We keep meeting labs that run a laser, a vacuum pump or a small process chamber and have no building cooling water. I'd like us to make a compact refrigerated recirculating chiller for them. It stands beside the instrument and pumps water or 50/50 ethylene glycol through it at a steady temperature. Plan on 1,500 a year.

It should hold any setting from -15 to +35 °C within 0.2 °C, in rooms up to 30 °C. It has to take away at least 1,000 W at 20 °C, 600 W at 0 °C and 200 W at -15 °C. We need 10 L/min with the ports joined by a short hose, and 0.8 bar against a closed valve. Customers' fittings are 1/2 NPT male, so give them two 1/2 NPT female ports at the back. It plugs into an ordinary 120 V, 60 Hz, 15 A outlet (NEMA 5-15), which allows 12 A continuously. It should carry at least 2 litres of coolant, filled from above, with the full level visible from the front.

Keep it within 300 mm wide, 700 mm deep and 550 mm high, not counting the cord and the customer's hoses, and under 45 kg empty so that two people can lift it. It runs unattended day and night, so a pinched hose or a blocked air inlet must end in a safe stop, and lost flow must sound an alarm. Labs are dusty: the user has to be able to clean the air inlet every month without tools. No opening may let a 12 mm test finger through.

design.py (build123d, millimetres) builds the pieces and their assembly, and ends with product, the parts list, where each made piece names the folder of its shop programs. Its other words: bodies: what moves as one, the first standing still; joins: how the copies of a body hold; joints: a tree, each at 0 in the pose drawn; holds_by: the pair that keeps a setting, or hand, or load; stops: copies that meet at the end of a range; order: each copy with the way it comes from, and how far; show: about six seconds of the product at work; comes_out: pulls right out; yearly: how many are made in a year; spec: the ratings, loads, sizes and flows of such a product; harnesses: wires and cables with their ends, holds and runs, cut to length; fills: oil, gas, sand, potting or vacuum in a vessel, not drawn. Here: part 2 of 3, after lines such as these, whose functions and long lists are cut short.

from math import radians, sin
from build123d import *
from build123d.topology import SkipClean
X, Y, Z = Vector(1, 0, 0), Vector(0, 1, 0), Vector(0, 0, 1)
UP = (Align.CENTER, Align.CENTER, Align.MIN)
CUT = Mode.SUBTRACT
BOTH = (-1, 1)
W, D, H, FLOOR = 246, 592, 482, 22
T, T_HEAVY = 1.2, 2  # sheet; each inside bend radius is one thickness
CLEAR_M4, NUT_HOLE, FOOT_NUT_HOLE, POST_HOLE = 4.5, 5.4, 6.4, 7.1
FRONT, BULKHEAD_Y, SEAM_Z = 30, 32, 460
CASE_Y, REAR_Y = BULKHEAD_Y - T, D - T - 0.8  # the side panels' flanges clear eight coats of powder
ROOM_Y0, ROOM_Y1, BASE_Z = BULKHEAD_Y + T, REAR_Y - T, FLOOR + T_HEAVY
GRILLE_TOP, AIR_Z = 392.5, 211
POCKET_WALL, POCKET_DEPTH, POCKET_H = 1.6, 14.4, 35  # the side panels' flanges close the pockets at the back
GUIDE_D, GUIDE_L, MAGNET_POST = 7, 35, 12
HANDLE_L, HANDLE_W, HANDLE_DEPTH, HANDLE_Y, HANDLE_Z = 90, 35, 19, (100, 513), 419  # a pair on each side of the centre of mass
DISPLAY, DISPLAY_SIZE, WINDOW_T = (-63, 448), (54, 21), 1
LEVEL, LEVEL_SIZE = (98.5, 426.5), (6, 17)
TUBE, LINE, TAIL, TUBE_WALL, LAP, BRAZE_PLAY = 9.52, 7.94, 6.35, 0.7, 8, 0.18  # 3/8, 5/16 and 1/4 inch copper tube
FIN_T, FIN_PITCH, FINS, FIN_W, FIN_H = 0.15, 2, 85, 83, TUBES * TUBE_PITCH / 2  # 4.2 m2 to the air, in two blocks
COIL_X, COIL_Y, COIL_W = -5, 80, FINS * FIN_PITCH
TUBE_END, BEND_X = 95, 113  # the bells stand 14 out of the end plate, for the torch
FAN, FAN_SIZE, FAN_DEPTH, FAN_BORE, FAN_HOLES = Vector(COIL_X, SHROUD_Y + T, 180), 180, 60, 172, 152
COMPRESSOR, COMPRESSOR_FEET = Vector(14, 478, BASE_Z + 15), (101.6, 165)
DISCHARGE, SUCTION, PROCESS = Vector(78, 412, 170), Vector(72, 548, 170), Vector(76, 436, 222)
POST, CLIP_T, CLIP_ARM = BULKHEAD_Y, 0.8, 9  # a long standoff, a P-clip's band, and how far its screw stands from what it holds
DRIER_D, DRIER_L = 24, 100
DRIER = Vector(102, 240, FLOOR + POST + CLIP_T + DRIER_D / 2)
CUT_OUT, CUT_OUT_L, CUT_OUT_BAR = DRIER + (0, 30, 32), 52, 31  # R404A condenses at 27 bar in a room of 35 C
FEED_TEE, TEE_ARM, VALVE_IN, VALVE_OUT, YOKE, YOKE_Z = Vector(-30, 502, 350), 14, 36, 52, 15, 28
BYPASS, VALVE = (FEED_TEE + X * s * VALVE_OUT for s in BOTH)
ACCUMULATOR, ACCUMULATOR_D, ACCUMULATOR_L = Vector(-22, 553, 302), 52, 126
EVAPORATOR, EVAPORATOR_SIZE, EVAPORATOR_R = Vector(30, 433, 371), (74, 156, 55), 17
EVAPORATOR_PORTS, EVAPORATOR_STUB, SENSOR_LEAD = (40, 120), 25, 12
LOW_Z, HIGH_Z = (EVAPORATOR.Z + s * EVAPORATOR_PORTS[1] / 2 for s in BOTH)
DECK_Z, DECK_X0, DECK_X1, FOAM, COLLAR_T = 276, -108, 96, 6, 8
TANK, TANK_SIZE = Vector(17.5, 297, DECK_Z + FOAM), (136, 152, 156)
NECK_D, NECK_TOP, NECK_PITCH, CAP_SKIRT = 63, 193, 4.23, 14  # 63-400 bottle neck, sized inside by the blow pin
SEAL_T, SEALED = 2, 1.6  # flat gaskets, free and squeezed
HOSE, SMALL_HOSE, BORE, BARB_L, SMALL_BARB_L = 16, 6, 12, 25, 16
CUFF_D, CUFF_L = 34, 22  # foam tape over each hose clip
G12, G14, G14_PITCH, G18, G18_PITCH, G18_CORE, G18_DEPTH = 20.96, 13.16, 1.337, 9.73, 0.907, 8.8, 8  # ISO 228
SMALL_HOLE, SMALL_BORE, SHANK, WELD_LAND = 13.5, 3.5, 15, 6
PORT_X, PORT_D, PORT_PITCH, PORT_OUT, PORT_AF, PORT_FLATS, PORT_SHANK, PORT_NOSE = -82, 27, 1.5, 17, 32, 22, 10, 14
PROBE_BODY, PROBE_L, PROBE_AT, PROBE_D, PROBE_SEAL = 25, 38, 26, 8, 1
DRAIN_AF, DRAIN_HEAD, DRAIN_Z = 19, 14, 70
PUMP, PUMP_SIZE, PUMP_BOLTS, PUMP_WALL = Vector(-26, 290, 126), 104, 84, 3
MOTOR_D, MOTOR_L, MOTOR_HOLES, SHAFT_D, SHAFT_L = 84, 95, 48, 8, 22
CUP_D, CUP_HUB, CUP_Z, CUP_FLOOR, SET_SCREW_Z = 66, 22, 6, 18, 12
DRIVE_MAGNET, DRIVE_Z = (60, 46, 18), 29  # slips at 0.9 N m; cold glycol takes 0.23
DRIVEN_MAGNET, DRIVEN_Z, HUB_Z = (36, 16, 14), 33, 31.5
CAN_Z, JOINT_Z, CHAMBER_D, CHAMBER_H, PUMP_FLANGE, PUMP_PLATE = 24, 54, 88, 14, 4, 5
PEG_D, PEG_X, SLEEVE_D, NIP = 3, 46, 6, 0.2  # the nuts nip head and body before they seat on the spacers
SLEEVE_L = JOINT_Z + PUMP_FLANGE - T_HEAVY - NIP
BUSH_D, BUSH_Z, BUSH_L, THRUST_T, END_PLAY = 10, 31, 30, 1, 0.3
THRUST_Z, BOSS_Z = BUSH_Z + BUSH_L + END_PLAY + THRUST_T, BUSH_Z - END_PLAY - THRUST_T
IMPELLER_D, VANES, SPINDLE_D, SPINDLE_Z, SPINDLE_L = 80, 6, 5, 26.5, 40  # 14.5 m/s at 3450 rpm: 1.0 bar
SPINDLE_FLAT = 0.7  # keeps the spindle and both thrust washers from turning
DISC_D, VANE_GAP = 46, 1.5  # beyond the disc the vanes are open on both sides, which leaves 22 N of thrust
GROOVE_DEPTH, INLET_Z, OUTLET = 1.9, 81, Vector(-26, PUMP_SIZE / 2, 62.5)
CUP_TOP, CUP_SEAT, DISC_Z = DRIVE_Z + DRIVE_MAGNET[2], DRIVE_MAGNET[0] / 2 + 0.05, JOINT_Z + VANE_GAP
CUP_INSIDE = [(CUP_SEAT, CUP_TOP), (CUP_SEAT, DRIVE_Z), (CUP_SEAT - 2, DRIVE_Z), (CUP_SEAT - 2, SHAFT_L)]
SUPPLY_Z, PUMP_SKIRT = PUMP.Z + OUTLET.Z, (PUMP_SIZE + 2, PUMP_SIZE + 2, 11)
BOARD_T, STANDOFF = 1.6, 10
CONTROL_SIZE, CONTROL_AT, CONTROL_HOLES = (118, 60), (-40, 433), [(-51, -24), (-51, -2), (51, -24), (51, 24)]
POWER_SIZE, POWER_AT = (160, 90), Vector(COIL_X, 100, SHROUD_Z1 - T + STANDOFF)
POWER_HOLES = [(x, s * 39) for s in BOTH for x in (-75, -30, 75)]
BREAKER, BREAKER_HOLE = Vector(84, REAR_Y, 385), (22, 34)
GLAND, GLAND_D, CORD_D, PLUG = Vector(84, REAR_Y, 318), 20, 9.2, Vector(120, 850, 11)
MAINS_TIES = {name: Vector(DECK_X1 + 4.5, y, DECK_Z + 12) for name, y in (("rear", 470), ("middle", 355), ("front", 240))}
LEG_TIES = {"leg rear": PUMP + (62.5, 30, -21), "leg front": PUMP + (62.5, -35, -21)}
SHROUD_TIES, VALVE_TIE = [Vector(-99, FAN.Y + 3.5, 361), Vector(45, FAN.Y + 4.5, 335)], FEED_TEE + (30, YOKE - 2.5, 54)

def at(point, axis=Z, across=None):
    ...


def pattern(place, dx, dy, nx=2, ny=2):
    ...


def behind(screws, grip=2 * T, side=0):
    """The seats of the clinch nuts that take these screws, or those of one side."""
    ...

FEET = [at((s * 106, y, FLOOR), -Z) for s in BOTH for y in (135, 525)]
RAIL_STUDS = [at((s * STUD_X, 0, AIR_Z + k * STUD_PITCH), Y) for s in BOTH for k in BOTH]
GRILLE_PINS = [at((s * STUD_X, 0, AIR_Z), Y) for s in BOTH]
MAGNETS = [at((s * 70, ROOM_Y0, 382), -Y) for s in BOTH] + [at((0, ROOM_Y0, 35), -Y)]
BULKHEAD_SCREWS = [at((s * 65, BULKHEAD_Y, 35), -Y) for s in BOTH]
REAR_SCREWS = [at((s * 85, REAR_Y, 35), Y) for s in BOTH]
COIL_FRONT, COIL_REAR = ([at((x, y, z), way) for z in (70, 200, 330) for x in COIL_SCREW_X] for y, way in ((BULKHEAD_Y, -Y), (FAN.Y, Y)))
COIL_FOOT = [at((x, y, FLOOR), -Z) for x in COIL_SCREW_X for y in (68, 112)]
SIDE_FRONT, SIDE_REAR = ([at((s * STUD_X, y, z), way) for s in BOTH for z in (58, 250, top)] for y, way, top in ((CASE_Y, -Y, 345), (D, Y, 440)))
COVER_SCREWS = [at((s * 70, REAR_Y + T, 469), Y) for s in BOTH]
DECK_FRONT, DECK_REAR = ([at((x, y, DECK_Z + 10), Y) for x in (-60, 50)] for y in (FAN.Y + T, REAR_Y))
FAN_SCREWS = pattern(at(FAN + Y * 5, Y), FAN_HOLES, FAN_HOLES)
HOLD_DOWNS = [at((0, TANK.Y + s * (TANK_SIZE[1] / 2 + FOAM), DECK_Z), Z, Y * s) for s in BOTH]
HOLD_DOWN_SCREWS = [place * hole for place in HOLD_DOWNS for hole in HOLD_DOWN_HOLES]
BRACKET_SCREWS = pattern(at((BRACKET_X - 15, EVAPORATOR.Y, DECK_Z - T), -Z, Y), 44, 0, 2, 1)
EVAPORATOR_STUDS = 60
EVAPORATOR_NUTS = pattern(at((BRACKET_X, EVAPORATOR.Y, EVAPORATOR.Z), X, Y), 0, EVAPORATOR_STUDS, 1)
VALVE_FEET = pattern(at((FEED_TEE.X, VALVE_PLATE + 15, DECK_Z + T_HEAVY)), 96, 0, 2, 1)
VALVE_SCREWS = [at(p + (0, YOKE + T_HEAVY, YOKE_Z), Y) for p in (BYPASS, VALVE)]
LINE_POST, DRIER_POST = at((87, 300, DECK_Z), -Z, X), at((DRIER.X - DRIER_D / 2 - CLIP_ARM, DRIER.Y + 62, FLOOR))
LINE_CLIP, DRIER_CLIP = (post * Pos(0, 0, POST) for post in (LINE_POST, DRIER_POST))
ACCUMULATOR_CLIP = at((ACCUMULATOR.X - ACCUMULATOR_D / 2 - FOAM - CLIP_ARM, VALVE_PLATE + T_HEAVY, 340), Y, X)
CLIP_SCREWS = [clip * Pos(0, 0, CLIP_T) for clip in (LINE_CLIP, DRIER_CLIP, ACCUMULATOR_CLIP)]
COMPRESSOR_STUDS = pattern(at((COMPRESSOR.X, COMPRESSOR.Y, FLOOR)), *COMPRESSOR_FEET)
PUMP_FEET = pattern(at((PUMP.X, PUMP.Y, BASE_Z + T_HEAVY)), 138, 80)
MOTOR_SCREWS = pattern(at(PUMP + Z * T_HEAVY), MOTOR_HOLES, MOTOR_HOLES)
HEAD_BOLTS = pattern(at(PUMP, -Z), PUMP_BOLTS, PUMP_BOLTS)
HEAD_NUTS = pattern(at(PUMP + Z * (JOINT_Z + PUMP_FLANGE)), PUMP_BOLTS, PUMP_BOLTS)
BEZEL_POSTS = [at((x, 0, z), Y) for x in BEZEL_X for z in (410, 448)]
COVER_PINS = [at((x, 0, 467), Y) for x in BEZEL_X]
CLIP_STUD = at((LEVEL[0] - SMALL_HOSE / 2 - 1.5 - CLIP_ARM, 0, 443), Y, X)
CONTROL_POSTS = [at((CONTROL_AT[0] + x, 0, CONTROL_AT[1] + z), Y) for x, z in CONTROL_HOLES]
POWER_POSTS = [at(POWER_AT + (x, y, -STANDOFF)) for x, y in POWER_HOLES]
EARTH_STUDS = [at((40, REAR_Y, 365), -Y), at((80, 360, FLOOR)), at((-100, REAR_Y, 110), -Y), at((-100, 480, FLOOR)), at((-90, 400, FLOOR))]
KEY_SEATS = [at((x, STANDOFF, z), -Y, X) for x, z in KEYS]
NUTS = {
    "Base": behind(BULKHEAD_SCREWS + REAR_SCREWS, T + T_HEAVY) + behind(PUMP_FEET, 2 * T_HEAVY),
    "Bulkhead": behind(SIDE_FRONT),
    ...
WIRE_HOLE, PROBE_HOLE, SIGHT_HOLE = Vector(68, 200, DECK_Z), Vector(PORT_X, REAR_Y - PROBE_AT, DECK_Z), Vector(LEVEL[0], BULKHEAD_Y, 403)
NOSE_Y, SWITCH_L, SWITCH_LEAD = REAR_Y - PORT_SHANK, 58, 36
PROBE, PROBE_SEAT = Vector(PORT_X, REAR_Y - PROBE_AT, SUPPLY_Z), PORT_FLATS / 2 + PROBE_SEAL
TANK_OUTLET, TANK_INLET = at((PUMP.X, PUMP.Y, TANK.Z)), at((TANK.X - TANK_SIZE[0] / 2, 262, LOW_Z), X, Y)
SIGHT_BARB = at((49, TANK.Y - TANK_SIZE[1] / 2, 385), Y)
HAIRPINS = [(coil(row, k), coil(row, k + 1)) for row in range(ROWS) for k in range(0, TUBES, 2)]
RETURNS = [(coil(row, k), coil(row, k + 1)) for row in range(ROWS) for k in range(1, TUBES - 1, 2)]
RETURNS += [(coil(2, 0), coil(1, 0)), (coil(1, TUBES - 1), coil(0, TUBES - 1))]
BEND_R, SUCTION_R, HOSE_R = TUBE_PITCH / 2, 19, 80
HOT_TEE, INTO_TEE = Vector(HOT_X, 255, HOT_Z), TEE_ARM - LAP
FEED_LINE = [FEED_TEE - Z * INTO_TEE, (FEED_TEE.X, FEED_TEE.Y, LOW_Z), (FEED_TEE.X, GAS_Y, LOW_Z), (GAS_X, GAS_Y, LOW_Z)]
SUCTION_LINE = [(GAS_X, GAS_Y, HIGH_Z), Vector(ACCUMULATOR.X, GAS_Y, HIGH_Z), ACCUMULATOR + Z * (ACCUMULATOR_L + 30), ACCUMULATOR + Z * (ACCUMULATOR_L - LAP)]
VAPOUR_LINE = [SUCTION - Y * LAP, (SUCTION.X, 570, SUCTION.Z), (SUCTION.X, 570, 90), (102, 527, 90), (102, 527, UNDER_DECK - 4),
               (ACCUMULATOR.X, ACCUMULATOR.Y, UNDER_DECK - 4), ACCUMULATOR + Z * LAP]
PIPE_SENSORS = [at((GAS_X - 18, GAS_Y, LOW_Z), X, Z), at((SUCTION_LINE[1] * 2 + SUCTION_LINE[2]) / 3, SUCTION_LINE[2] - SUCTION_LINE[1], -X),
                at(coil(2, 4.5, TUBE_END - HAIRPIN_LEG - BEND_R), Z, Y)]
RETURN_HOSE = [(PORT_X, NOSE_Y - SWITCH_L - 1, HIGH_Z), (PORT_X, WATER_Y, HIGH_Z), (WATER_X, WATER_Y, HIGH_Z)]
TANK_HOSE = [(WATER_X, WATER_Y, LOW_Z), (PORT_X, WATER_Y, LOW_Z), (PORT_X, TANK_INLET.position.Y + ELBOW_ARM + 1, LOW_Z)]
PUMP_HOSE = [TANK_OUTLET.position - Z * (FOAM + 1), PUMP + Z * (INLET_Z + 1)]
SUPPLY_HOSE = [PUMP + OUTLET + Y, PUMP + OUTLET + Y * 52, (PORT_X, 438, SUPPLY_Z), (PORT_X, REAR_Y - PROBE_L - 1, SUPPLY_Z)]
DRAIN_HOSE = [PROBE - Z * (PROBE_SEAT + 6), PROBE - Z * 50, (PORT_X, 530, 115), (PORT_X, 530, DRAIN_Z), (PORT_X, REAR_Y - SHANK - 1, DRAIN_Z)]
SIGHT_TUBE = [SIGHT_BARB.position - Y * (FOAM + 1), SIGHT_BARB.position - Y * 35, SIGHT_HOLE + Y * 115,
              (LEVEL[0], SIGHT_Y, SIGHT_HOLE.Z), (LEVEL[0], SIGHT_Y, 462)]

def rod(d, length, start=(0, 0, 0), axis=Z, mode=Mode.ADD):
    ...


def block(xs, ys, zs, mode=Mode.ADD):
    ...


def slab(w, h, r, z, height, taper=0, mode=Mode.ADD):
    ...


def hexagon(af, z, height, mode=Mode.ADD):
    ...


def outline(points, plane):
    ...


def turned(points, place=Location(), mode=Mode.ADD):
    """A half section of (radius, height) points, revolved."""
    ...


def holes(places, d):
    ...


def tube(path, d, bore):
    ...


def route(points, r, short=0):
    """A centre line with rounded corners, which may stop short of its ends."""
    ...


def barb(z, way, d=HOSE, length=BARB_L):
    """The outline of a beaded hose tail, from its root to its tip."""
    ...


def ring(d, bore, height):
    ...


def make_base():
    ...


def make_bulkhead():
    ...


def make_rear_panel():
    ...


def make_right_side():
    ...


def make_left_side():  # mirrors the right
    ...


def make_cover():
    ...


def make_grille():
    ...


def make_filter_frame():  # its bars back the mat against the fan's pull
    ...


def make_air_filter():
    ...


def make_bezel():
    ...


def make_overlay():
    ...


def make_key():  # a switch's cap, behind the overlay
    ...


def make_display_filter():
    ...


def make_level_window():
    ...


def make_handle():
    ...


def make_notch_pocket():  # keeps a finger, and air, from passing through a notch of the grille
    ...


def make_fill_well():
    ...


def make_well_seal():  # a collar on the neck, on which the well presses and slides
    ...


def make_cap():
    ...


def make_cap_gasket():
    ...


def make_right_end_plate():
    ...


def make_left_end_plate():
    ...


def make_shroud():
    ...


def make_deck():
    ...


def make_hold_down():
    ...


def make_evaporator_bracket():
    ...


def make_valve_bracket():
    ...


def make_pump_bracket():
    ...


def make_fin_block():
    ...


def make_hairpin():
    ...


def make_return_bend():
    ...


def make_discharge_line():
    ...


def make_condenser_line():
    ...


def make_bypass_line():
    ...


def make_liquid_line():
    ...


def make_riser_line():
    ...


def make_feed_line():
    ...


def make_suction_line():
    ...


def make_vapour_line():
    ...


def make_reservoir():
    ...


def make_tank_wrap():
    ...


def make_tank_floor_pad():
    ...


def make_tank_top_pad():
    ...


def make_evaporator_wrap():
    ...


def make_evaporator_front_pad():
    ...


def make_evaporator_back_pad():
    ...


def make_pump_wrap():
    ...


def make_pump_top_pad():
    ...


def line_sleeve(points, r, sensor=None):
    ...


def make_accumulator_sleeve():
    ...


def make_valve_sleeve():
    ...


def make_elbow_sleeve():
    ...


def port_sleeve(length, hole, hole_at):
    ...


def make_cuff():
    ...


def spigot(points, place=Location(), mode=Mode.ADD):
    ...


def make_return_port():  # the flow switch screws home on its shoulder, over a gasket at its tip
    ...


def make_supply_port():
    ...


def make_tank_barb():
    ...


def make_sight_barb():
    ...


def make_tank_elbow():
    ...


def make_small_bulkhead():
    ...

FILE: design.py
# Magnet-drive pump
def make_drive_cup():
    with BuildPart() as cup:
        turned([(SHAFT_D / 2, CUP_Z), (CUP_HUB / 2, CUP_Z), (CUP_HUB / 2, CUP_FLOOR), (CUP_D / 2, CUP_FLOOR), (CUP_D / 2, CUP_TOP),
                *CUP_INSIDE, (SHAFT_D / 2, SHAFT_L)])
        rod(4, CUP_HUB, Z * SET_SCREW_Z, Y, CUT)
    return cup.part


def make_pump_body():
    under, seat = JOINT_Z - PUMP_PLATE, SPINDLE_D / 2 + 0.075
    with BuildPart() as body:
        slab(*PUMP_SKIRT, T_HEAVY, JOINT_Z - T_HEAVY, 1)
        slab(PUMP_SIZE + 2 - 2 * PUMP_WALL, PUMP_SIZE + 2 - 2 * PUMP_WALL, 8, T_HEAVY, under - T_HEAVY, 1, CUT)
        spigot([(21.7, CAN_Z), (22.1, under)])  # the can between the magnets
        turned([(0, JOINT_Z), (19.7, JOINT_Z), (19.2, SPINDLE_Z), (5, SPINDLE_Z), (4.9, BOSS_Z), (seat, BOSS_Z), (seat, SPINDLE_Z), (0, SPINDLE_Z)], mode=CUT)
        block((seat - SPINDLE_FLAT, 3), (-2.2, 2.2), (SPINDLE_Z, SPINDLE_Z + 2.5))  # keys the spindle's flat
        with BuildSketch(Plane.XY.offset(under)), PolarLocations(PEG_X + 1, 2):
            Rectangle(8, PEG_D + 1)
        extrude(amount=T_HEAVY - under, taper=0.55)
        for s in BOTH:  # pegs on two ribs centre the can in the drive magnet
            rod(PEG_D, T_HEAVY, X * s * PEG_X)
        turned([(41.6, JOINT_Z), (CHAMBER_D / 2 - 0.15, JOINT_Z), (43.5, JOINT_Z + 1.5), (41.8, JOINT_Z + 1.5)])  # centres the head
        turned([(45.6, JOINT_Z), (49.2, JOINT_Z), (49.1, JOINT_Z - GROOVE_DEPTH), (45.7, JOINT_Z - GROOVE_DEPTH)], mode=CUT)
        holes(pattern(at(Z * JOINT_Z), PUMP_BOLTS, PUMP_BOLTS), SLEEVE_D + 0.3)
    return body.part


CEILING, EYE_TOP, BOSS_TOP = JOINT_Z + CHAMBER_H, INLET_Z - PUMP_WALL, 73
INLET_BORE = [(0, BOSS_TOP), (BORE / 2 - 0.3, BOSS_TOP), (BORE / 2 + 0.2, INLET_Z + BARB_L), (0, INLET_Z + BARB_L)]
OUTLET_BORE = [(0, -OUTLET.Y), (5, -OUTLET.Y), (BORE / 2 - 0.2, BARB_L), (0, BARB_L)]
CHAMBER = [(0, JOINT_Z), (CHAMBER_D / 2, JOINT_Z), (CHAMBER_D / 2 - 0.3, CEILING), (12, CEILING), (11, EYE_TOP), (0, EYE_TOP)]


def make_pump_head():
    r, roof = CHAMBER_D / 2 + PUMP_WALL, CEILING + PUMP_WALL
    with BuildPart() as head:
        slab(PUMP_SIZE, PUMP_SIZE, 10, JOINT_Z, PUMP_FLANGE, 1)
        spigot([(r, JOINT_Z), (r - 0.4, roof), (15, roof), (14, INLET_Z), *barb(INLET_Z, 1)])
        spigot([(HOSE / 2, -OUTLET.Y), *barb(0, 1)[1:]], at(OUTLET, Y, X))
        saddle = [(OUTLET.X + x, z) for x, z in ((-8.2, JOINT_Z), (8.2, JOINT_Z), (8, OUTLET.Z), (-8, OUTLET.Z))]
        extrude(outline(saddle, Plane.XZ), OUTLET.Y, dir=Y)
        turned(CHAMBER, mode=CUT)
        spigot([(4.3, THRUST_Z), (4.5, BOSS_TOP)])  # three ribs carry the spindle's boss in the eye
        with BuildSketch(Plane.XY.offset(EYE_TOP)), PolarLocations(8, 3):
            Rectangle(10, 2.2)
        extrude(amount=CEILING - EYE_TOP, taper=1)
        turned(INLET_BORE, mode=CUT)
        turned(OUTLET_BORE, at(OUTLET, Y, X), CUT)
        rod(SPINDLE_D + 0.15, 5, Z * THRUST_Z, mode=CUT)
        holes(pattern(at(Z * JOINT_Z), PUMP_BOLTS, PUMP_BOLTS), SLEEVE_D + 0.3)
    return head.part


def make_impeller():
    r, drum, hub = DISC_D / 2, DRIVEN_MAGNET[0] / 2, DRIVEN_MAGNET[1] / 2
    floor, face = DRIVEN_Z + DRIVEN_MAGNET[2], DISC_Z + 2.5
    with BuildPart() as impeller:
        spigot([(hub + 2, HUB_Z), (hub + 2, floor), (drum + 0.1, floor), (drum + 0.3, DISC_Z), (r, DISC_Z), (r, face),
                (drum - 2, face), (drum - 2.3, floor + 2.5), (hub - 0.5, floor + 2.5), (hub - 0.8, BUSH_Z + BUSH_L - 1)])
        with BuildSketch(Plane.XY.offset(DISC_Z)), PolarLocations(IMPELLER_D / 2, VANES):
            Rectangle(IMPELLER_D / 2 - drum + 1.5, 3, align=(Align.MAX, Align.CENTER))
        extrude(amount=CHAMBER_H - 2 * VANE_GAP, taper=1)
        add([Pos(0, 0, DRIVEN_Z) * make_driven_magnet(), Pos(0, 0, BUSH_Z) * make_bush()], mode=CUT)
        Hole(SPINDLE_D / 2 + 1)
    return impeller.part


# Circuit boards
def board(size, screws):
    with BuildPart() as laminate:
        Box(*size, BOARD_T, align=UP)
        holes(screws, 3.2)
    return laminate.part


def make_control_board():
    return board(CONTROL_SIZE, CONTROL_HOLES)


def make_power_board():
    return board(POWER_SIZE, POWER_HOLES)


# Bought units
def make_driven_magnet():
    d, bore, height = DRIVEN_MAGNET
    with BuildPart() as magnet:
        add(ring(d, bore, height))
        block((bore / 2 - 1, bore), (-bore / 2, bore / 2), (0, height))
    return magnet.part


def make_bush():
    with BuildPart() as bush:
        add(ring(BUSH_D, SPINDLE_D + 0.06, BUSH_L))
        block((-BUSH_D, 0.7 - BUSH_D / 2), (-5, 5), (BUSH_L / 3, BUSH_L * 2 / 3), CUT)  # keys it in the moulding
    return bush.part


def make_spindle():
    with BuildPart() as spindle:
        rod(SPINDLE_D, SPINDLE_L)
        block((SPINDLE_D / 2 - SPINDLE_FLAT, 3), (-3, 3), (0, SPINDLE_L), CUT)
    return spindle.part


def make_thrust_washer():
    with BuildPart() as washer:
        add(ring(BUSH_D, SPINDLE_D + 0.2, THRUST_T))
        block((SPINDLE_D / 2 - SPINDLE_FLAT + 0.1, 3), (-3, 3), (0, THRUST_T))
    return washer.part


def make_key_switch():
    with BuildPart() as switch:
        Box(6, 6, 3.6, align=UP)
        rod(3.6, 2, Z * 1.6, mode=CUT)
    return switch.part


def make_pump_motor():
    with BuildPart() as motor:
        rod(MOTOR_D, MOTOR_L, axis=-Z)
        fillet(motor.edges().filter_by(GeomType.CIRCLE), 4)
        rod(26, T_HEAVY)
        block((-10, 10), (0, MOTOR_D / 2 + 4), (-76, -64))  # lead outlet
        block((-24, 24), (1 - MOTOR_D / 2, -19 - MOTOR_D / 2), (-80, -48))  # run capacitor
        rod(SHAFT_D + 0.05, 40, Z * T_HEAVY, -Z, CUT)
        for place in pattern(Location(), MOTOR_HOLES, MOTOR_HOLES):
            rod(4, 9, place.position, -Z, CUT)
    return motor.part


def make_pump_shaft():
    with BuildPart() as shaft:
        rod(SHAFT_D - 0.02, SHAFT_L + 37.9, Z * SHAFT_L, -Z)
        block((-4, 4), (SHAFT_D / 2 - 0.5, 5), (CUP_Z, SHAFT_L), CUT)
    return shaft.part


def make_fan_frame():
    with BuildPart() as frame:
        slab(FAN_SIZE, FAN_SIZE, 8, 0, 5)
        rod(FAN_BORE + 6, FAN_DEPTH)
        block((80, 100), (-12, 12), (30, 50))  # terminals
        Hole(FAN_BORE / 2)
        rod(70, 8, Z * FAN_DEPTH, -Z)
        rod(56, 40, Z * FAN_DEPTH, -Z)
        with Locations(Z * (FAN_DEPTH - 3)), PolarLocations(0, 2, 45, 180):
            Box(FAN_BORE + 2, 7, 6)
        rod(8.05, 30, Z * 20, mode=CUT)
        holes(pattern(Location(), FAN_HOLES, FAN_HOLES), CLEAR_M4)
    return frame.part


def make_fan_rotor():
    with BuildPart() as rotor:
        with PolarLocations(0, 5), Locations(Pos(0, 0, 27) * Rot(32, 0, 0)):
            add(extrude(outline([(30, -16), (76, -34), (86, 0), (76, 34), (30, 16)], Plane.XY), 1, both=True, mode=Mode.PRIVATE))
        rod(FAN_BORE - 6, FAN_DEPTH, mode=Mode.INTERSECT)
        rod(70, 46, Z * 4)
        rod(58, 32, Z * 19, mode=CUT)
        rod(8, 30.9, Z * 19)
    return rotor.part


def socket(mouth, axis, length, d=LINE):
    """A copper stub that takes a brazed line."""
    rod(d + BRAZE_PLAY + 2 * TUBE_WALL, length, mouth, -axis)
    rod(d + BRAZE_PLAY, length, mouth, -axis, CUT)


def make_compressor():
    with BuildPart() as compressor:
        slab(144, 170, 71, 3, 198)
        fillet(compressor.edges().group_by(Axis.Z)[-1], 60)
        fillet(compressor.edges().group_by(Axis.Z)[0], 40)
        slab(148, 174, 73, 105, 8)  # welded seam
        slab(*(size + 28 for size in COMPRESSOR_FEET), 14, 0, 3)
        holes(pattern(Location(), *COMPRESSOR_FEET), 16)
        block((-32, 32), (-116, -70), (55, 150))  # cover over relay, capacitor and overload
        for mouth, way, d in ((DISCHARGE, X, LINE), (SUCTION, Y, TUBE), (PROCESS, X, TAIL)):
            socket(mouth - COMPRESSOR, way, 50, d)
    return compressor.part


def spun_shell(d, length):
    """The outline of a copper vessel whose ends are spun down to sockets."""
    neck = (TUBE + BRAZE_PLAY) / 2 + TUBE_WALL
    half = [(neck, 0), (neck, 10), (d / 2, 22)]
    return half + [(r, length - z) for r, z in reversed(half)]


ACCUMULATOR_SHELL = spun_shell(ACCUMULATOR_D, ACCUMULATOR_L)


def make_drier():
    with BuildPart() as drier:
        spigot(spun_shell(DRIER_D, DRIER_L))
        socket((CUT_OUT.Z - DRIER.Z, 0, CUT_OUT.Y - DRIER.Y), X, CUT_OUT.Z - DRIER.Z, TAIL)
        rod(TUBE + BRAZE_PLAY, LAP + 2, mode=CUT)
        Hole((LINE + BRAZE_PLAY) / 2)
    return drier.part


def make_accumulator():  # its standpipe and oil hole are left out
    with BuildPart() as vessel:
        spigot(ACCUMULATOR_SHELL)
        Hole((TUBE + BRAZE_PLAY) / 2)
    return vessel.part


def make_cut_out():
    with BuildPart() as switch:
        spigot([(TAIL / 2, 0), (TAIL / 2, 26), (11, 26), (11, CUT_OUT_L)])
        rod(TAIL - 2 * TUBE_WALL, 26, mode=CUT)
        with Locations(Z * CUT_OUT_L), GridLocations(10, 0, 2, 1):
            Box(0.8, 6.3, 8, align=UP)
    return switch.part


def tee(*tubes):
    with BuildPart() as fitting:
        for wall, mode in ((TUBE_WALL, Mode.ADD), (0, CUT)):
            for d, way in zip(tubes, (-X, X, -Z)):
                rod(d + BRAZE_PLAY + 2 * wall, TEE_ARM + wall, way * -wall, way, mode)
    return fitting.part


def solenoid_valve():
    tail = VALVE_OUT - INTO_TEE
    with BuildPart() as valve:
        Box(22, 22, 24)
        rod(12, 46)
        with Locations(Z * YOKE_Z):
            Box(2 * YOKE, 2 * YOKE, 28)  # coil, with an M4 hole in each side of its yoke
        for s in BOTH:
            rod(4, 8, (0, s * YOKE, YOKE_Z), Y * -s, CUT)
        rod(LINE, tail, axis=-X)
        socket(Z * -VALVE_IN, -Z, VALVE_IN + 6)
        rod(LINE - 2 * TUBE_WALL, tail, axis=-X, mode=CUT)
    return valve.part


def make_pipe_sensor():
    with BuildPart() as sensor:
        Cylinder(TUBE / 2 + 0.3, 4)
        rod(4, 14, (TUBE / 2 + 2.1, 0, -7))
        rod(3, SENSOR_LEAD, axis=X)
        Hole(TUBE / 2)
        block((-TUBE, 0), (0.6 - TUBE / 2, TUBE / 2 - 0.6), (-2, 2), CUT)  # the mouth of its spring clip
    return sensor.part


def make_charging_valve():
    with BuildPart() as valve:
        rod(TAIL, 22)
        hexagon(11, 22, 5)
        rod(12, 11, Z * 27)
    return valve.part


def make_evaporator():
    w, h, depth = EVAPORATOR_SIZE
    x, y = (size / 2 for size in EVAPORATOR_PORTS)
    with BuildPart() as evaporator:
        slab(w, h, EVAPORATOR_R, 0, -depth)
        for s in BOTH:
            spigot([(HOSE / 2, 0), *barb(FOAM, 1)[1:]], Pos(x, s * y))
            rod(BORE, 60, (x, s * y, -25), mode=CUT)
            socket(Vector(-x, s * y, EVAPORATOR_STUB), Z, 50, TUBE)
            rod(14, FOAM, (0, s * EVAPORATOR_STUDS / 2, -depth), -Z)
            rod(6, FOAM + 12, (0, s * EVAPORATOR_STUDS / 2, -depth), -Z)
        for s in BOTH:  # the channels of each side as one room
            block((s * 2, s * 30), (-y - 8, y + 8), (4 - depth, -4), CUT)
    return evaporator.part


def make_flow_switch():
    with BuildPart() as switch:
        hexagon(27, 0, -16)
        spigot([(13, -16), (13, -SWITCH_L), *barb(-SWITCH_L, -1)])
        block((-4, 4), (0, 15), (-50, -22))
        Hole(BORE / 2)
        rod(G12, PORT_NOSE + SEALED, axis=-Z, mode=CUT)
    return switch.part


def make_probe():
    with BuildPart() as probe:
        spigot([(3, 14), (3, 0), (PROBE_D / 2, 0), (PROBE_D / 2, -6.5), (1.5, -6.5), (1.5, -PROBE_SEAT)])
        hexagon(12, 0, 5)
    return probe.part


def make_drain_barb():
    with BuildPart() as tail:
        spigot([(PROBE_D / 2, -6.5), (PROBE_D / 2, 5), *barb(5, 1, SMALL_HOSE, SMALL_BARB_L)])
        hexagon(12, 0, 5)
        Hole(SMALL_BORE / 2)
    return tail.part


def make_drain_plug():
    with BuildPart() as plug:
        rod(G18, 7, axis=-Z)
        hexagon(5, 0, -4, CUT)
    return plug.part


def make_breaker():
    w, h = BREAKER_HOLE
    with BuildPart() as breaker:
        slab(w + 4, h + 4, 1.5, 0, 2)
        slab(w - 0.2, h - 0.2, 1, 0, -28)
        extrude(outline([(-13, 2), (13, 2), (13, 7), (0, 3.5), (-13, 3)], Plane.YZ), 8, both=True)
        for s in BOTH:
            extrude(outline([(s * (h / 2 - 1), -T), (s * (h / 2 + 0.6), -T), (s * (h / 2 - 1), -10)], Plane.YZ), 4, both=True)
        with Locations(Z * -32), GridLocations(12, 20, 2, 2):
            Box(0.8, 6.3, 8)
    return breaker.part


def make_plug():  # NEMA 5-15P
    with BuildPart() as plug:
        slab(26, 2 * PLUG.Z, 6, 14, 26)
        Cone(6, 8, 14, align=UP)
        with Locations((0, 3.2, 40)), GridLocations(12.7, 0, 2, 1):
            Box(1.5, 6.35, 16, align=UP)
        rod(4.75, 19, (0, -8.5, 40))
    return plug.part


def hose(points, bore=HOSE, wall=3, r=HOSE_R, foam=True):
    with BuildPart() as pipe:
        add(tube(route(points, r), bore + 2 * wall, bore))
        if foam:
            add(tube(route(points, r, CUFF_L), bore + 2 * wall + 10, bore + wall))
    return pipe.part


def hose_clip(d, width):
    with BuildPart() as clamp:
        rod(d + 1.2, width)
        block((0, d * 2 / 3), (-d / 8, d / 8), (0, width))  # the pinched ear
        Hole(d / 2)
    return clamp.part


def p_clip(d, width):  # its cushion is left out
    axis = (d / 2 + CLIP_ARM, -width / 2, d / 2 + CLIP_T)
    with BuildPart() as clip:
        block((-5, axis[0]), (-width / 2, width / 2), (0, CLIP_T))
        rod(d + 2 * CLIP_T, width, axis, Y)
        rod(d - 0.06, width, axis, Y, CUT)
        Hole(2.15)
    return clip.part


def round_part(points):
    with BuildPart() as part:
        turned(points)
    return part.part


def grommet(hole, bore):
    r, lip = hole / 2, hole / 2 + 1
    return round_part([(bore / 2, 1.5), (lip, 1.5), (lip, 0), (r, 0), (r, -T), (lip, -T), (r, -T - 1.5), (bore / 2, -T - 1.5)])


def pan_screw(d, length, washer=0):
    r, height = {3: (2.8, 2.4), 4: (4, 3.1), 5: (4.75, 3.7)}[d]
    with BuildPart() as screw:
        spigot([(0.6 * r, washer + height), (r, washer + 0.45 * height), (r, 0), (d / 2, 0), (d / 2, washer - length)])
        with Locations(Z * (washer + height)), PolarLocations(0, 2, 0, 180):
            Box(r, d / 5, height, mode=CUT)
    return screw.part


def make_head_bolt():
    with BuildPart() as bolt:
        spigot([(3.5, 4), (3.5, 0), (2, 0), (2, -65)])
        hexagon(3, 4, -2.5, CUT)
    return bolt.part


def clinch_nut(d, hole, body):
    return round_part([(d / 2, -0.9), (hole / 2, -0.9), (hole / 2, 0), (body / 2, 0), (body / 2, 2), (d / 2, 2)])


def nut(d, af, height, insert=0):
    with BuildPart() as part:
        hexagon(af, 0, height)
        if insert:
            rod(af - 1, height + insert)
        Hole(d / 2)
    return part.part


def stud(d, length):
    return round_part([(0, 0), (d / 2, 0), (d / 2, length - d / 8), (d * 3 / 8, length), (0, length)])


def make_set_screw():
    with BuildPart() as screw:
        rod(4, 8, axis=-Z)
        hexagon(2, 0, -3, CUT)
    return screw.part


def make_gland():
    with BuildPart() as gland:
        spigot([(9, 27), (13, 21), (13, 6), (9.5, 6), (9.5, 0), (GLAND_D / 2, 0), (GLAND_D / 2, -9)])
        hexagon(24, 0, 4)
        Hole(CORD_D / 2)
    return gland.part


def across(pair, x, way):
    """The place of a U tube whose open ends lie at x."""
    a, b = pair
    return at((a + b) / 2 + X * x, way, b - a)


def clamp_places(points):
    ends = [(Vector(points[i]), Vector(points[j])) for i, j in ((0, 1), (-1, -2))]
    return [at(a, b - a, Z if a.Z == b.Z else -X) * Pos(0, 0, 2) for a, b in ends]


PORTS = [at((PORT_X, REAR_Y, z), Y, X) for z in (SUPPLY_Z, HIGH_Z)]
DRAIN = at((PORT_X, REAR_Y, DRAIN_Z), Y)
HOSE_CLAMPS = [p for points in (RETURN_HOSE, TANK_HOSE, PUMP_HOSE, SUPPLY_HOSE) for p in clamp_places(points)]
SMALL_CLAMPS = clamp_places(DRAIN_HOSE) + clamp_places(SIGHT_TUBE)[:1]
MOUTH = TANK + Z * NECK_TOP

if __name__ == "__main__":
    m4, m4_long, m3, m5, head_bolt = pan_screw(4, 8, 0.8), pan_screw(4, 10, 0.8), pan_screw(3, 6, 0.6), pan_screw(5, 16), make_head_bolt()
    m4_clinch, m5_clinch, magnet_post, guide = clinch_nut(4, NUT_HOLE, 7.9), clinch_nut(5, FOOT_NUT_HOLE, 8.7), ring(POST_HOLE, 4, MAGNET_POST), ring(GUIDE_D, 4, GUIDE_L)
    m4_nut, m6_nut, m4_stud, long_stud, m6_stud = nut(4, 7, 3.2, 1.8), nut(6, 10, 5.2, 1.8), stud(4, 10), stud(4, 35), stud(6, 35)
    board_post, post, hose_clamp, small_clamp = ring(4.2, 3, STANDOFF), ring(POST_HOLE, 4, POST), hose_clip(21, 7), hose_clip(8.5, 5)
    foot = round_part([(2.6, 0), (11, 0), (9.5, FLOOR - 1), (8.5, FLOOR), (5.5, FLOOR), (5.5, 11), (2.6, 11)])
    mount = round_part([(4.5, 0), (14, 0), (12, 15), (8, 15), (8, 18), (9.5, 18), (8, 22), (4.5, 22)])
    magnet = round_part([(0, -8), (2, -8), (2, 0), (6.5, 0), (6.5, 20), (0, 20)])
    sleeve, washer, port_nut, cuff, pipe_sensor = ring(9, 6.4, 22), ring(18, 6.4, 1.6), nut(PORT_D, PORT_AF, 6), make_cuff(), make_pipe_sensor()
    handle, hold_down, hairpin, return_bend = make_handle(), make_hold_down(), make_hairpin(), make_return_bend()
    fin_block, wire_grommet = make_fin_block(), grommet(22, 18)
    facing = at(EVAPORATOR, -X, -Y)
    assembly = Compound(children=[
        Location() * make_base(),  # Base-1
        Location() * make_bulkhead(),  # Bulkhead-1
        Location() * make_rear_panel(),  # Rear panel-1
        Location() * make_right_side(),  # Right side-1
        Location() * make_left_side(),  # Left side-1
        Location() * make_cover(),  # Top cover-1
        Location() * make_bezel(),  # Bezel-1
        Location() * make_grille(),  # Grille-1
        at((0, T, AIR_Z), Y, X) * make_filter_frame(),  # Filter frame-1
        at((0, T, AIR_Z), Y, X) * make_air_filter(),  # Air filter-1
        Plane.XZ.location * make_overlay(),  # Overlay-1
        *[p * make_key_switch() for p in KEY_SEATS],  # Key switch
        *[p * make_key() for p in KEY_SEATS],  # Key
        at((DISPLAY[0], 0, DISPLAY[1]), Y, X) * make_display_filter(),  # Display window-1
        at((LEVEL[0], WINDOW_T, LEVEL[1]), -Y, X) * make_level_window(),  # Level window-1
        *[at((s * W / 2, y, HANDLE_Z), X * s, Y) * handle for y in HANDLE_Y for s in BOTH],  # Pocket handle
        *[at((s * (W / 2 - T), FRONT, GRILLE_TOP - POCKET_H / 2), X * s, Y) * make_notch_pocket() for s in BOTH],  # Notch pocket
        Pos(TANK.X, TANK.Y, H) * make_fill_well(),  # Fill well-1
        Pos(TANK + Z * (TANK_SIZE[2] + FOAM)) * make_well_seal(),  # Well seal-1
        Pos(MOUTH) * make_cap(),  # Cap-1
        Pos(MOUTH + Z * (SEALED - SEAL_T)) * make_cap_gasket(),  # Cap gasket-1
        *[p * foot for p in FEET],  # Foot
        *[p * magnet_post for p in MAGNETS],  # Magnet standoff
        *[p * Pos(0, 0, MAGNET_POST) * magnet for p in MAGNETS],  # Magnet catch
        Location() * make_shroud(),  # Fan shroud-1
        Location() * make_deck(),  # Deck-1
        Location() * make_right_end_plate(),  # Right end plate-1
        Location() * make_left_end_plate(),  # Left end plate-1
        *[at((COIL_X + (FIN_PITCH - COIL_W) / 2, COIL_Y, AIR_Z + s * FIN_H / 2), X, Y) * fin_block for s in BOTH],  # Fin block
        *[across(pair, TUBE_END, -X) * hairpin for pair in HAIRPINS],  # Hairpin
        *[across(pair, TUBE_END - LAP, X) * return_bend for pair in RETURNS],  # Return bend
        at(FAN, Y, X) * make_fan_frame(),  # Fan frame-1
        at(FAN, Y, X) * make_fan_rotor(),  # Fan rotor-1
        Pos(COMPRESSOR) * make_compressor(),  # Compressor-1
        *[p * Pos(0, 0, T_HEAVY) * mount for p in COMPRESSOR_STUDS],  # Compressor mount
        *[p * Pos(0, 0, T_HEAVY) * sleeve for p in COMPRESSOR_STUDS],  # Mount sleeve
        at(PROCESS - X * LAP, X) * make_charging_valve(),  # Charging stub-1
        at(DRIER, Y, Z) * make_drier(),  # Filter drier-1
        Pos(CUT_OUT - Z * LAP) * make_cut_out(),  # Pressure switch-1
        at(HOT_TEE, X, Y) * tee(TUBE, LINE, LINE),  # Discharge tee-1
        Pos(FEED_TEE) * tee(LINE, LINE, TUBE),  # Feed tee-1
        Pos(VALVE) * solenoid_valve(),  # Metering valve-1
        at(BYPASS, Z, -X) * solenoid_valve(),  # Bypass valve-1
        Pos(ACCUMULATOR) * make_accumulator(),  # Suction accumulator-1
        *[p * pipe_sensor for p in PIPE_SENSORS],  # Pipe sensor
        Location() * make_valve_bracket(),  # Valve bracket-1
        LINE_CLIP * p_clip(LINE, 12),  # Line clip-1
        DRIER_CLIP * p_clip(DRIER_D, 12),  # Drier clip-1
        ACCUMULATOR_CLIP * p_clip(ACCUMULATOR_D + 2 * FOAM, 20),  # Accumulator clip-1
        facing * make_evaporator(),  # Evaporator-1
        Location() * make_evaporator_bracket(),  # Evaporator bracket-1
        facing * Pos(0, 0, -EVAPORATOR_SIZE[2]) * make_evaporator_wrap(),  # Evaporator wrap-1
        facing * make_evaporator_front_pad(),  # Evaporator front pad-1
        facing * Pos(0, 0, -EVAPORATOR_SIZE[2] - FOAM) * make_evaporator_back_pad(),  # Evaporator back pad-1
        Location() * make_discharge_line(),  # Discharge line-1
        Location() * make_condenser_line(),  # Condenser line-1
        Location() * make_bypass_line(),  # Bypass line-1
        Location() * make_liquid_line(),  # Liquid line-1
        Location() * make_riser_line(),  # Riser line-1
        Location() * make_feed_line(),  # Feed line-1
        Location() * make_suction_line(),  # Suction line-1
        Location() * make_vapour_line(),  # Vapour line-1
        Location() * line_sleeve(FEED_LINE, BEND_R, PIPE_SENSORS[0]),  # Feed sleeve-1
        Location() * line_sleeve(SUCTION_LINE, SUCTION_R, PIPE_SENSORS[1]),  # Suction sleeve-1
        Location() * line_sleeve(VAPOUR_LINE, SUCTION_R),  # Vapour sleeve-1
        Pos(FEED_TEE) * make_valve_sleeve(),  # Valve sleeve-1
        Pos(ACCUMULATOR) * make_accumulator_sleeve(),  # Accumulator sleeve-1
        Pos(TANK) * make_reservoir(),  # Reservoir-1
        Pos(TANK) * make_tank_wrap(),  # Tank wrap-1
        Pos(TANK - Z * FOAM) * make_tank_floor_pad(),  # Tank floor pad-1
        Pos(TANK + Z * TANK_SIZE[2]) * make_tank_top_pad(),  # Tank top pad-1
        *[p * hold_down for p in HOLD_DOWNS],  # Tank strap
        TANK_OUTLET * make_tank_barb(),  # Tank barb-1
        TANK_INLET * make_tank_elbow(),  # Tank elbow-1
        TANK_INLET * make_elbow_sleeve(),  # Elbow sleeve-1
        SIGHT_BARB * make_sight_barb(),  # Sight barb-1
        DRAIN * Pos(0, 0, -T - 6) * nut(G14, 19, 6),  # Small nut-1
        DRAIN * make_small_bulkhead(),  # Drain port-1
        DRAIN * Pos(0, 0, DRAIN_HEAD) * make_drain_plug(),  # Drain plug-1
        PORTS[0] * make_supply_port(),  # Supply port-1
        PORTS[1] * make_return_port(),  # Return port-1
        *[p * Pos(0, 0, -T - 6) * port_nut for p in PORTS],  # Port nut
        PORTS[1] * Pos(0, 0, -PORT_SHANK) * make_flow_switch(),  # Flow switch-1
        PORTS[1] * Pos(0, 0, -PORT_SHANK - PORT_NOSE - SEALED) * ring(18.5, BORE, SEAL_T),  # Port gasket-1
        PORTS[0] * port_sleeve(PROBE_L + 1, 14, PROBE_AT),  # Supply sleeve-1
        PORTS[1] * port_sleeve(PORT_SHANK + SWITCH_L + 1, 5, PORT_SHANK + SWITCH_LEAD),  # Return sleeve-1
        *[at(PROBE + Z * s * PORT_FLATS / 2, Z * s) * ring(11.5, PROBE_D + 0.2, PROBE_SEAL) for s in BOTH],  # Sealing washer
        at(PROBE + Z * PROBE_SEAT) * make_probe(),  # Temperature probe-1
        at(PROBE - Z * PROBE_SEAT, -Z) * make_drain_barb(),  # Drain barb-1
        Location() * hose(RETURN_HOSE),  # Return hose-1
        Location() * hose(TANK_HOSE),  # Tank hose-1
        Location() * hose(PUMP_HOSE),  # Pump hose-1
        Location() * hose(SUPPLY_HOSE),  # Supply hose-1
        Location() * hose(DRAIN_HOSE, SMALL_HOSE, 1.5, 20, False),  # Drain hose-1
        Location() * hose(SIGHT_TUBE, SMALL_HOSE, 1.5, 15, False),  # Sight tube-1
        at(SIGHT_TUBE[-1], -Z) * stud(SMALL_HOSE + 0.5, 6),  # Vent plug-1
        *[p * hose_clamp for p in HOSE_CLAMPS],  # Hose clamp
        *[p * cuff for p in HOSE_CLAMPS],  # Cuff
        *[p * small_clamp for p in SMALL_CLAMPS],  # Small clamp
        CLIP_STUD * Pos(0, 0, T) * p_clip(SMALL_HOSE + 3, 8),  # Tube clip-1
        Location() * make_pump_bracket(),  # Pump bracket-1
        Pos(PUMP) * make_pump_motor(),  # Pump motor-1
        Pos(PUMP) * make_pump_shaft(),  # Motor shaft-1
        Pos(PUMP) * make_drive_cup(),  # Drive cup-1
        at(PUMP + (0, SHAFT_D / 2 + 7.5, SET_SCREW_Z), Y) * make_set_screw(),  # Set screw-1
        Pos(PUMP + Z * DRIVE_Z) * ring(*DRIVE_MAGNET),  # Drive magnet-1
        Pos(PUMP) * make_pump_body(),  # Pump body-1
        Pos(PUMP + Z * SPINDLE_Z) * make_spindle(),  # Spindle-1
        *[Pos(PUMP + Z * z) * make_thrust_washer() for z in (BOSS_Z, THRUST_Z - THRUST_T)],  # Thrust washer
        Pos(PUMP + Z * DRIVEN_Z) * make_driven_magnet(),  # Driven magnet-1
        Pos(PUMP + Z * BUSH_Z) * make_bush(),  # Impeller bush-1
        Pos(PUMP) * make_impeller(),  # Impeller-1
        Pos(PUMP + Z * (JOINT_Z - GROOVE_DEPTH / 2)) * Torus(47.25, 1.25),  # Pump O-ring-1
        Pos(PUMP) * make_pump_head(),  # Pump head-1
        Pos(PUMP) * make_pump_wrap(),  # Pump wrap-1
        Pos(PUMP + Z * (INLET_Z + 1)) * make_pump_top_pad(),  # Pump top pad-1
        at((CONTROL_AT[0], STANDOFF + BOARD_T, CONTROL_AT[1]), -Y, X) * make_control_board(),  # Control board-1
        Pos(POWER_AT) * make_power_board(),  # Power board-1
        at(BREAKER, Y, X) * make_breaker(),  # Breaker switch-1
        at(GLAND, Y) * make_gland(),  # Cord gland-1
        at(GLAND - Y * T, -Y) * nut(GLAND_D, 26, 6),  # Gland nut-1
        at(PLUG, Y, X) * make_plug(),  # Mains plug-1
        *[at(p) * wire_grommet for p in (WIRE_HOLE, PROBE_HOLE)],  # Wire grommet
        at(SIGHT_HOLE, -Y) * grommet(12, 9),  # Tube grommet-1
        *[p * m4_clinch for places in NUTS.values() for p in places],  # Clinch nut
        *[p * m5_clinch for p in behind(FEET, T_HEAVY)],  # Foot nut
        *[p * Pos(0, 0, 11) * m5 for p in FEET],  # Foot screw
        *[p * m4 for p in COIL_FOOT],  # Coil screw
        *[p * m4 for p in BULKHEAD_SCREWS + COIL_FRONT],  # Bulkhead screw
        *[p * m4 for p in COIL_REAR],  # Shroud screw
        *[p * m4_long for p in FAN_SCREWS],  # Fan screw
        *[p * m4 for p in DECK_FRONT],  # Deck screw
        *[p * m4 for p in REAR_SCREWS + DECK_REAR],  # Rear screw
        *[p * m4 for p in SIDE_FRONT],  # Side screw

        *[p * m4 for p in SIDE_REAR + COVER_SCREWS],  # Cover screw
        *[p * m4 for p in HOLD_DOWN_SCREWS],  # Strap screw
        *[p * m4 for p in BRACKET_SCREWS],  # Bracket screw
        *[p * m4 for p in VALVE_FEET + VALVE_SCREWS],  # Valve screw
        *[p * m4 for p in CLIP_SCREWS],  # Clip screw
        *[p * post for p in (LINE_POST, DRIER_POST)],  # Clip standoff
        *[p * m4 for p in PUMP_FEET],  # Pump screw
        *[p * m4 for p in MOTOR_SCREWS],  # Motor screw
        *[p * head_bolt for p in HEAD_BOLTS],  # Head bolt
        *[p * at(Z * -NIP, -Z) * ring(SLEEVE_D, 4.3, SLEEVE_L) for p in HEAD_NUTS],  # Head spacer
        *[p * ring(12, 4.3, 1) for p in HEAD_NUTS],  # Head washer
        *[p * Pos(0, 0, 1) * m4_nut for p in HEAD_NUTS],  # Head nut
        *[p * m6_stud for p in COMPRESSOR_STUDS],  # Mount stud
        *[p * Pos(0, 0, 24) * washer for p in COMPRESSOR_STUDS],  # Mount washer
        *[p * Pos(0, 0, 25.6) * m6_nut for p in COMPRESSOR_STUDS],  # Mount nut
        *[p * m6_nut for p in EVAPORATOR_NUTS],  # Evaporator nut
        *[p * m4_stud for p in RAIL_STUDS + GRILLE_PINS],  # Rail stud
        *[p * Pos(0, 0, 2 * T) * guide for p in GRILLE_PINS],  # Grille pin
        *[p * Pos(0, 0, 2 * T) * m4_nut for p in RAIL_STUDS],  # Rail nut
        *[p * long_stud for p in COVER_PINS],  # Cover pin
        *[p * post for p in BEZEL_POSTS],  # Bezel standoff
        *[p * Pos(0, 0, ROOM_Y0) * m4 for p in BEZEL_POSTS],  # Bezel screw
        CLIP_STUD * m4_stud,  # Clip stud-1
        CLIP_STUD * Pos(0, 0, T + CLIP_T) * m4_nut,  # Clip nut-1
        *[p * board_post for p in CONTROL_POSTS],  # Control standoff
        *[p * Pos(0, 0, STANDOFF + BOARD_T) * m3 for p in CONTROL_POSTS],  # Control screw
        *[p * board_post for p in POWER_POSTS],  # Power standoff
        *[p * Pos(0, 0, STANDOFF + BOARD_T) * m3 for p in POWER_POSTS],  # Power screw
        *[p * m4_stud for p in EARTH_STUDS],  # Earth stud
        *[p * Pos(0, 0, t + 1) * m4_nut for p, t in zip(EARTH_STUDS, (T, T_HEAVY, T, T_HEAVY, T_HEAVY))],  # Earth nut
    ])


def copies(name, count):
    return [f"{name}-{k + 1}" for k in range(count)]


def put(names, way=Z, travel=40, **more):
    return {"put": [names] if isinstance(names, str) else names, "from": way, "travel": travel, **more}


def led(name, *path):
    return {"put": [name], "path": path}


def laid(names, how):
    return {"put": [names] if isinstance(names, str) else names, "in_place": how}


def nutted(sheet):
    """A sheet piece and its clinch nuts. Clinch parts really go in before the powder coat"""
    ways = {}
    for name, (owner, place) in NUT_COPIES.items():
        if owner == sheet:
            ways.setdefault(tuple(round(v) for v in place.z_axis.direction), []).append(name)
    return {"group": sheet, "steps": [put(f"{sheet}-1"), *[put(names, way, 20) for way, names in ways.items()]]}


def made(material, finish, *names, **more):
    return {name: {"folder": name.lower().replace(" ", "_"), "material": material, "finish": finish, **more} for name in names}


def bought(what, *names, **more):
    return {name: {"bought": what, **more} for name in names}


def thread(male, d, pitch, start, end):
    return {"male": male, "d": d, "pitch": pitch, "from": Vector(start), "to": Vector(end)}


def sems(d, length, washer, *names):
    """Their toothed washers lock these screws, and bond the panels to earth."""
    return bought(f"pan head sems screw M{d} x {length} with toothed lock washer", *names, material="steel", finish="zinc steel",
                  threads=[thread(True, d, {3: 0.5, 4: 0.7}[d], Z * 0, Z * (washer - length))])


def hairpin_at(point):
    return next(f"Hairpin-{k + 1}" for k, pair in enumerate(HAIRPINS) if point in pair)


def end(copy, by, point, out, **more):
    return {"on": copy, "by": by, "at": point, "out": out, **more}


def terminal(ref, copy="Power board-1"):
    return {"board": copy, "ref": ref}


def ties(sheet, points):
    return {name: {"tie": sheet, "at": point, "along": Y} for name, point in points.items()}


def sleeved(*via):
    return {"via": via, "cover": "sleeve"}


def twin(net, a, b, size, amps):
    return [[net, f"{a}.1", f"{b}.1", f"{size} black", amps], ["N", f"{a}.2", f"{b}.2", f"{size} white", amps]]


HARNESSES = [
    {"name": "Cord", "after": "Mains plug-1",
     "ends": {"plug": end("Mains plug-1", "mould", PLUG, -Y),
              "strip": {"by": "strip", "at": GLAND - Y * 18, "along": -Y},
              "line": end("Breaker switch-1", "spade 6.3", BREAKER + (0, -36, -10), -Y, row=X, pitch=12),
              "earth": end("Earth stud-1", "ring M4", EARTH_STUDS[0].position - Y * T, -Z, row=-Y)},
     "holds": {"gland": {"by": "Cord gland-1", "at": GLAND + Y * 10, "along": Y}},
     "runs": [["plug", 1600, (105, 770, 5), (40, 670, 5), (-60, 645, 5), (-125, 740, 5), (-90, 850, 5), (10, 870, 5), (65, 790, 5), (20, 700, 5),
               (-55, 680, 5), (-100, 745, 5), (-65, 825, 6), (15, 820, 35), (55, 735, 120), (72, 660, 280), "gland", 28, "strip"],
              sleeved("strip", 105, (84, 525, 345), "line"), ["strip", 120, (72, 548, 308), (42, 575, 305), "earth"]],
     "cables": [{"kind": "3x2.08 mains cable", "d": CORD_D, "from": "plug", "to": "strip",
                 "cores": [["LINE", "1", "1", "black", 12], ["NEUTRAL", "2", "2", "white", 12], ["PE", "3", "3", "green-yellow", 0]]}],
     "wires": [["LINE", "strip.1", "line.1", "AWG14 black", 12], ["NEUTRAL", "strip.2", "line.2", "AWG14 white", 12],
               ["PE", "strip.3", "earth.1", "AWG14 green-yellow"]]},
    {"name": "Bond", "after": "Mains plug-1",
     "ends": {"panel": end("Earth stud-3", "ring M4", EARTH_STUDS[2].position - Y * T, -Z, row=-Y),
              "base": end("Earth stud-4", "ring M4", EARTH_STUDS[3].position + Z * T_HEAVY, Y, row=Z)},
     "runs": [["panel", 130, (-100, 565, 55), (-99, 525, 38), "base"]],
     "wires": [["PE", "panel.1", "base.1", "AWG14 green-yellow"]]},
    {"name": "Mains", "after": "Mains plug-1",
     "ends": {"load": end("Breaker switch-1", "spade 6.3", BREAKER + (0, -36, 10), -Y, row=X, pitch=12), "mains": terminal("J1"),
              "valve": end("Metering valve-1", "lead", VALVE + (YOKE, 0, YOKE_Z), X, row=Y, pitch=3), "to valve": terminal("J5"),
              "bypass": end("Bypass valve-1", "lead", BYPASS + (YOKE, 0, YOKE_Z), X, row=Y, pitch=3), "to bypass": terminal("J6")},
     "holds": {**ties("Deck-1", MAINS_TIES), "bracket": {"tie": "Valve bracket-1", "at": VALVE_TIE, "along": X},
               "shroud": {"tie": "Fan shroud-1", "at": SHROUD_TIES[1], "along": Z}},
     "runs": [["load", 155, (88, 512, 380), (100, 505, 320), "rear", 116, "middle", 116, "front", 135, (88, 195, 303), (55, 165, 308), "shroud"],
              ["valve", 145, (80, 500, 350), (100, 498, 305), "rear"],
              sleeved("bypass", 80, "bracket", 205, (32, 509, 405), (70, 500, 385), (100, 500, 310), "rear"),
              ["shroud", 170, (25, 172, 365), (-45, 185, 380), "mains"], ["shroud", 100, (25, 180, 375), "to valve"], ["shroud", 95, (38, 180, 375), "to bypass"]],
     "wires": twin("L", "load", "mains", "AWG14", 12) + twin("L_VALVE", "to valve", "valve", "AWG18", 0.2)
     + twin("L_BYPASS", "to bypass", "bypass", "AWG18", 0.2)},
    {"name": "Motors", "after": "Mains plug-1",
     "ends": {"compressor": end("Compressor-1", "lead", COMPRESSOR + (32, -102, 100), X, row=Z, pitch=4), "to compressor": terminal("J2"),
              "cut-out": end("Pressure switch-1", "spade 6.3", CUT_OUT + Z * CUT_OUT_L, Z, row=X, pitch=10),
              "pump": end("Pump motor-1", "lead", PUMP + (0, MOTOR_D / 2 + 4, -70), Y, row=X, pitch=3), "to pump": terminal("J3"),
              "fan": end("Fan frame-1", "spade 2.8", FAN + (95, 50, 0), Y, row=Z, pitch=8), "to fan": terminal("J4"),
              "earth": end("Earth stud-2", "ring M4", EARTH_STUDS[1].position + Z * T_HEAVY, -Y, row=Z),
              "pump earth": end("Earth stud-5", "ring M4", EARTH_STUDS[4].position + Z * T_HEAVY, -Y, row=Z)},
     "holds": {**ties("Pump bracket-1", LEG_TIES),
               "under": {"at": WIRE_HOLE + (2, 8, -18), "along": (0, -1, 1)}, "over": {"at": (0, 195, 335), "along": (-1, 0, 1)}},
     "runs": [["compressor", 100, (68, 368, 130), (48, 345, 110), "leg rear", 66, "leg front", 185, (46, 226, 125), (62, 222, 210), "under"],
              ["under", 120, WIRE_HOLE + Z * 10, "over", 110, (-42, 185, 372), "to compressor"],
              ["compressor", 165, (74, 360, 110), (72, 325, 50), "earth"], ["cut-out", 125, (92, 255, 200), (76, 225, 235), "under"],
              ["pump", 135, (-6, 358, 58), (36, 356, 85), "leg rear"], ["pump", 100, (-55, 362, 45), "pump earth"], ["fan", 100, (84, 232, 205), "under"],
              ["over", 95, (-20, 185, 372), "to pump"], ["over", 90, (-8, 185, 372), "to fan"]],
     "wires": [["L_COMPRESSOR", "to compressor.1", "cut-out.1", "AWG14 black", 9.5], ["L_LIMITED", "cut-out.2", "compressor.1", "AWG14 red", 9.5],
               ["N", "to compressor.2", "compressor.2", "AWG14 white", 9.5], ["PE", "compressor.3", "earth.1", "AWG14 green-yellow"],
               *twin("L_PUMP", "to pump", "pump", "AWG18", 1.4), ["PE", "pump.3", "pump earth.1", "AWG18 green-yellow"],
               *twin("L_FAN", "to fan", "fan", "AWG18", 0.7)]},
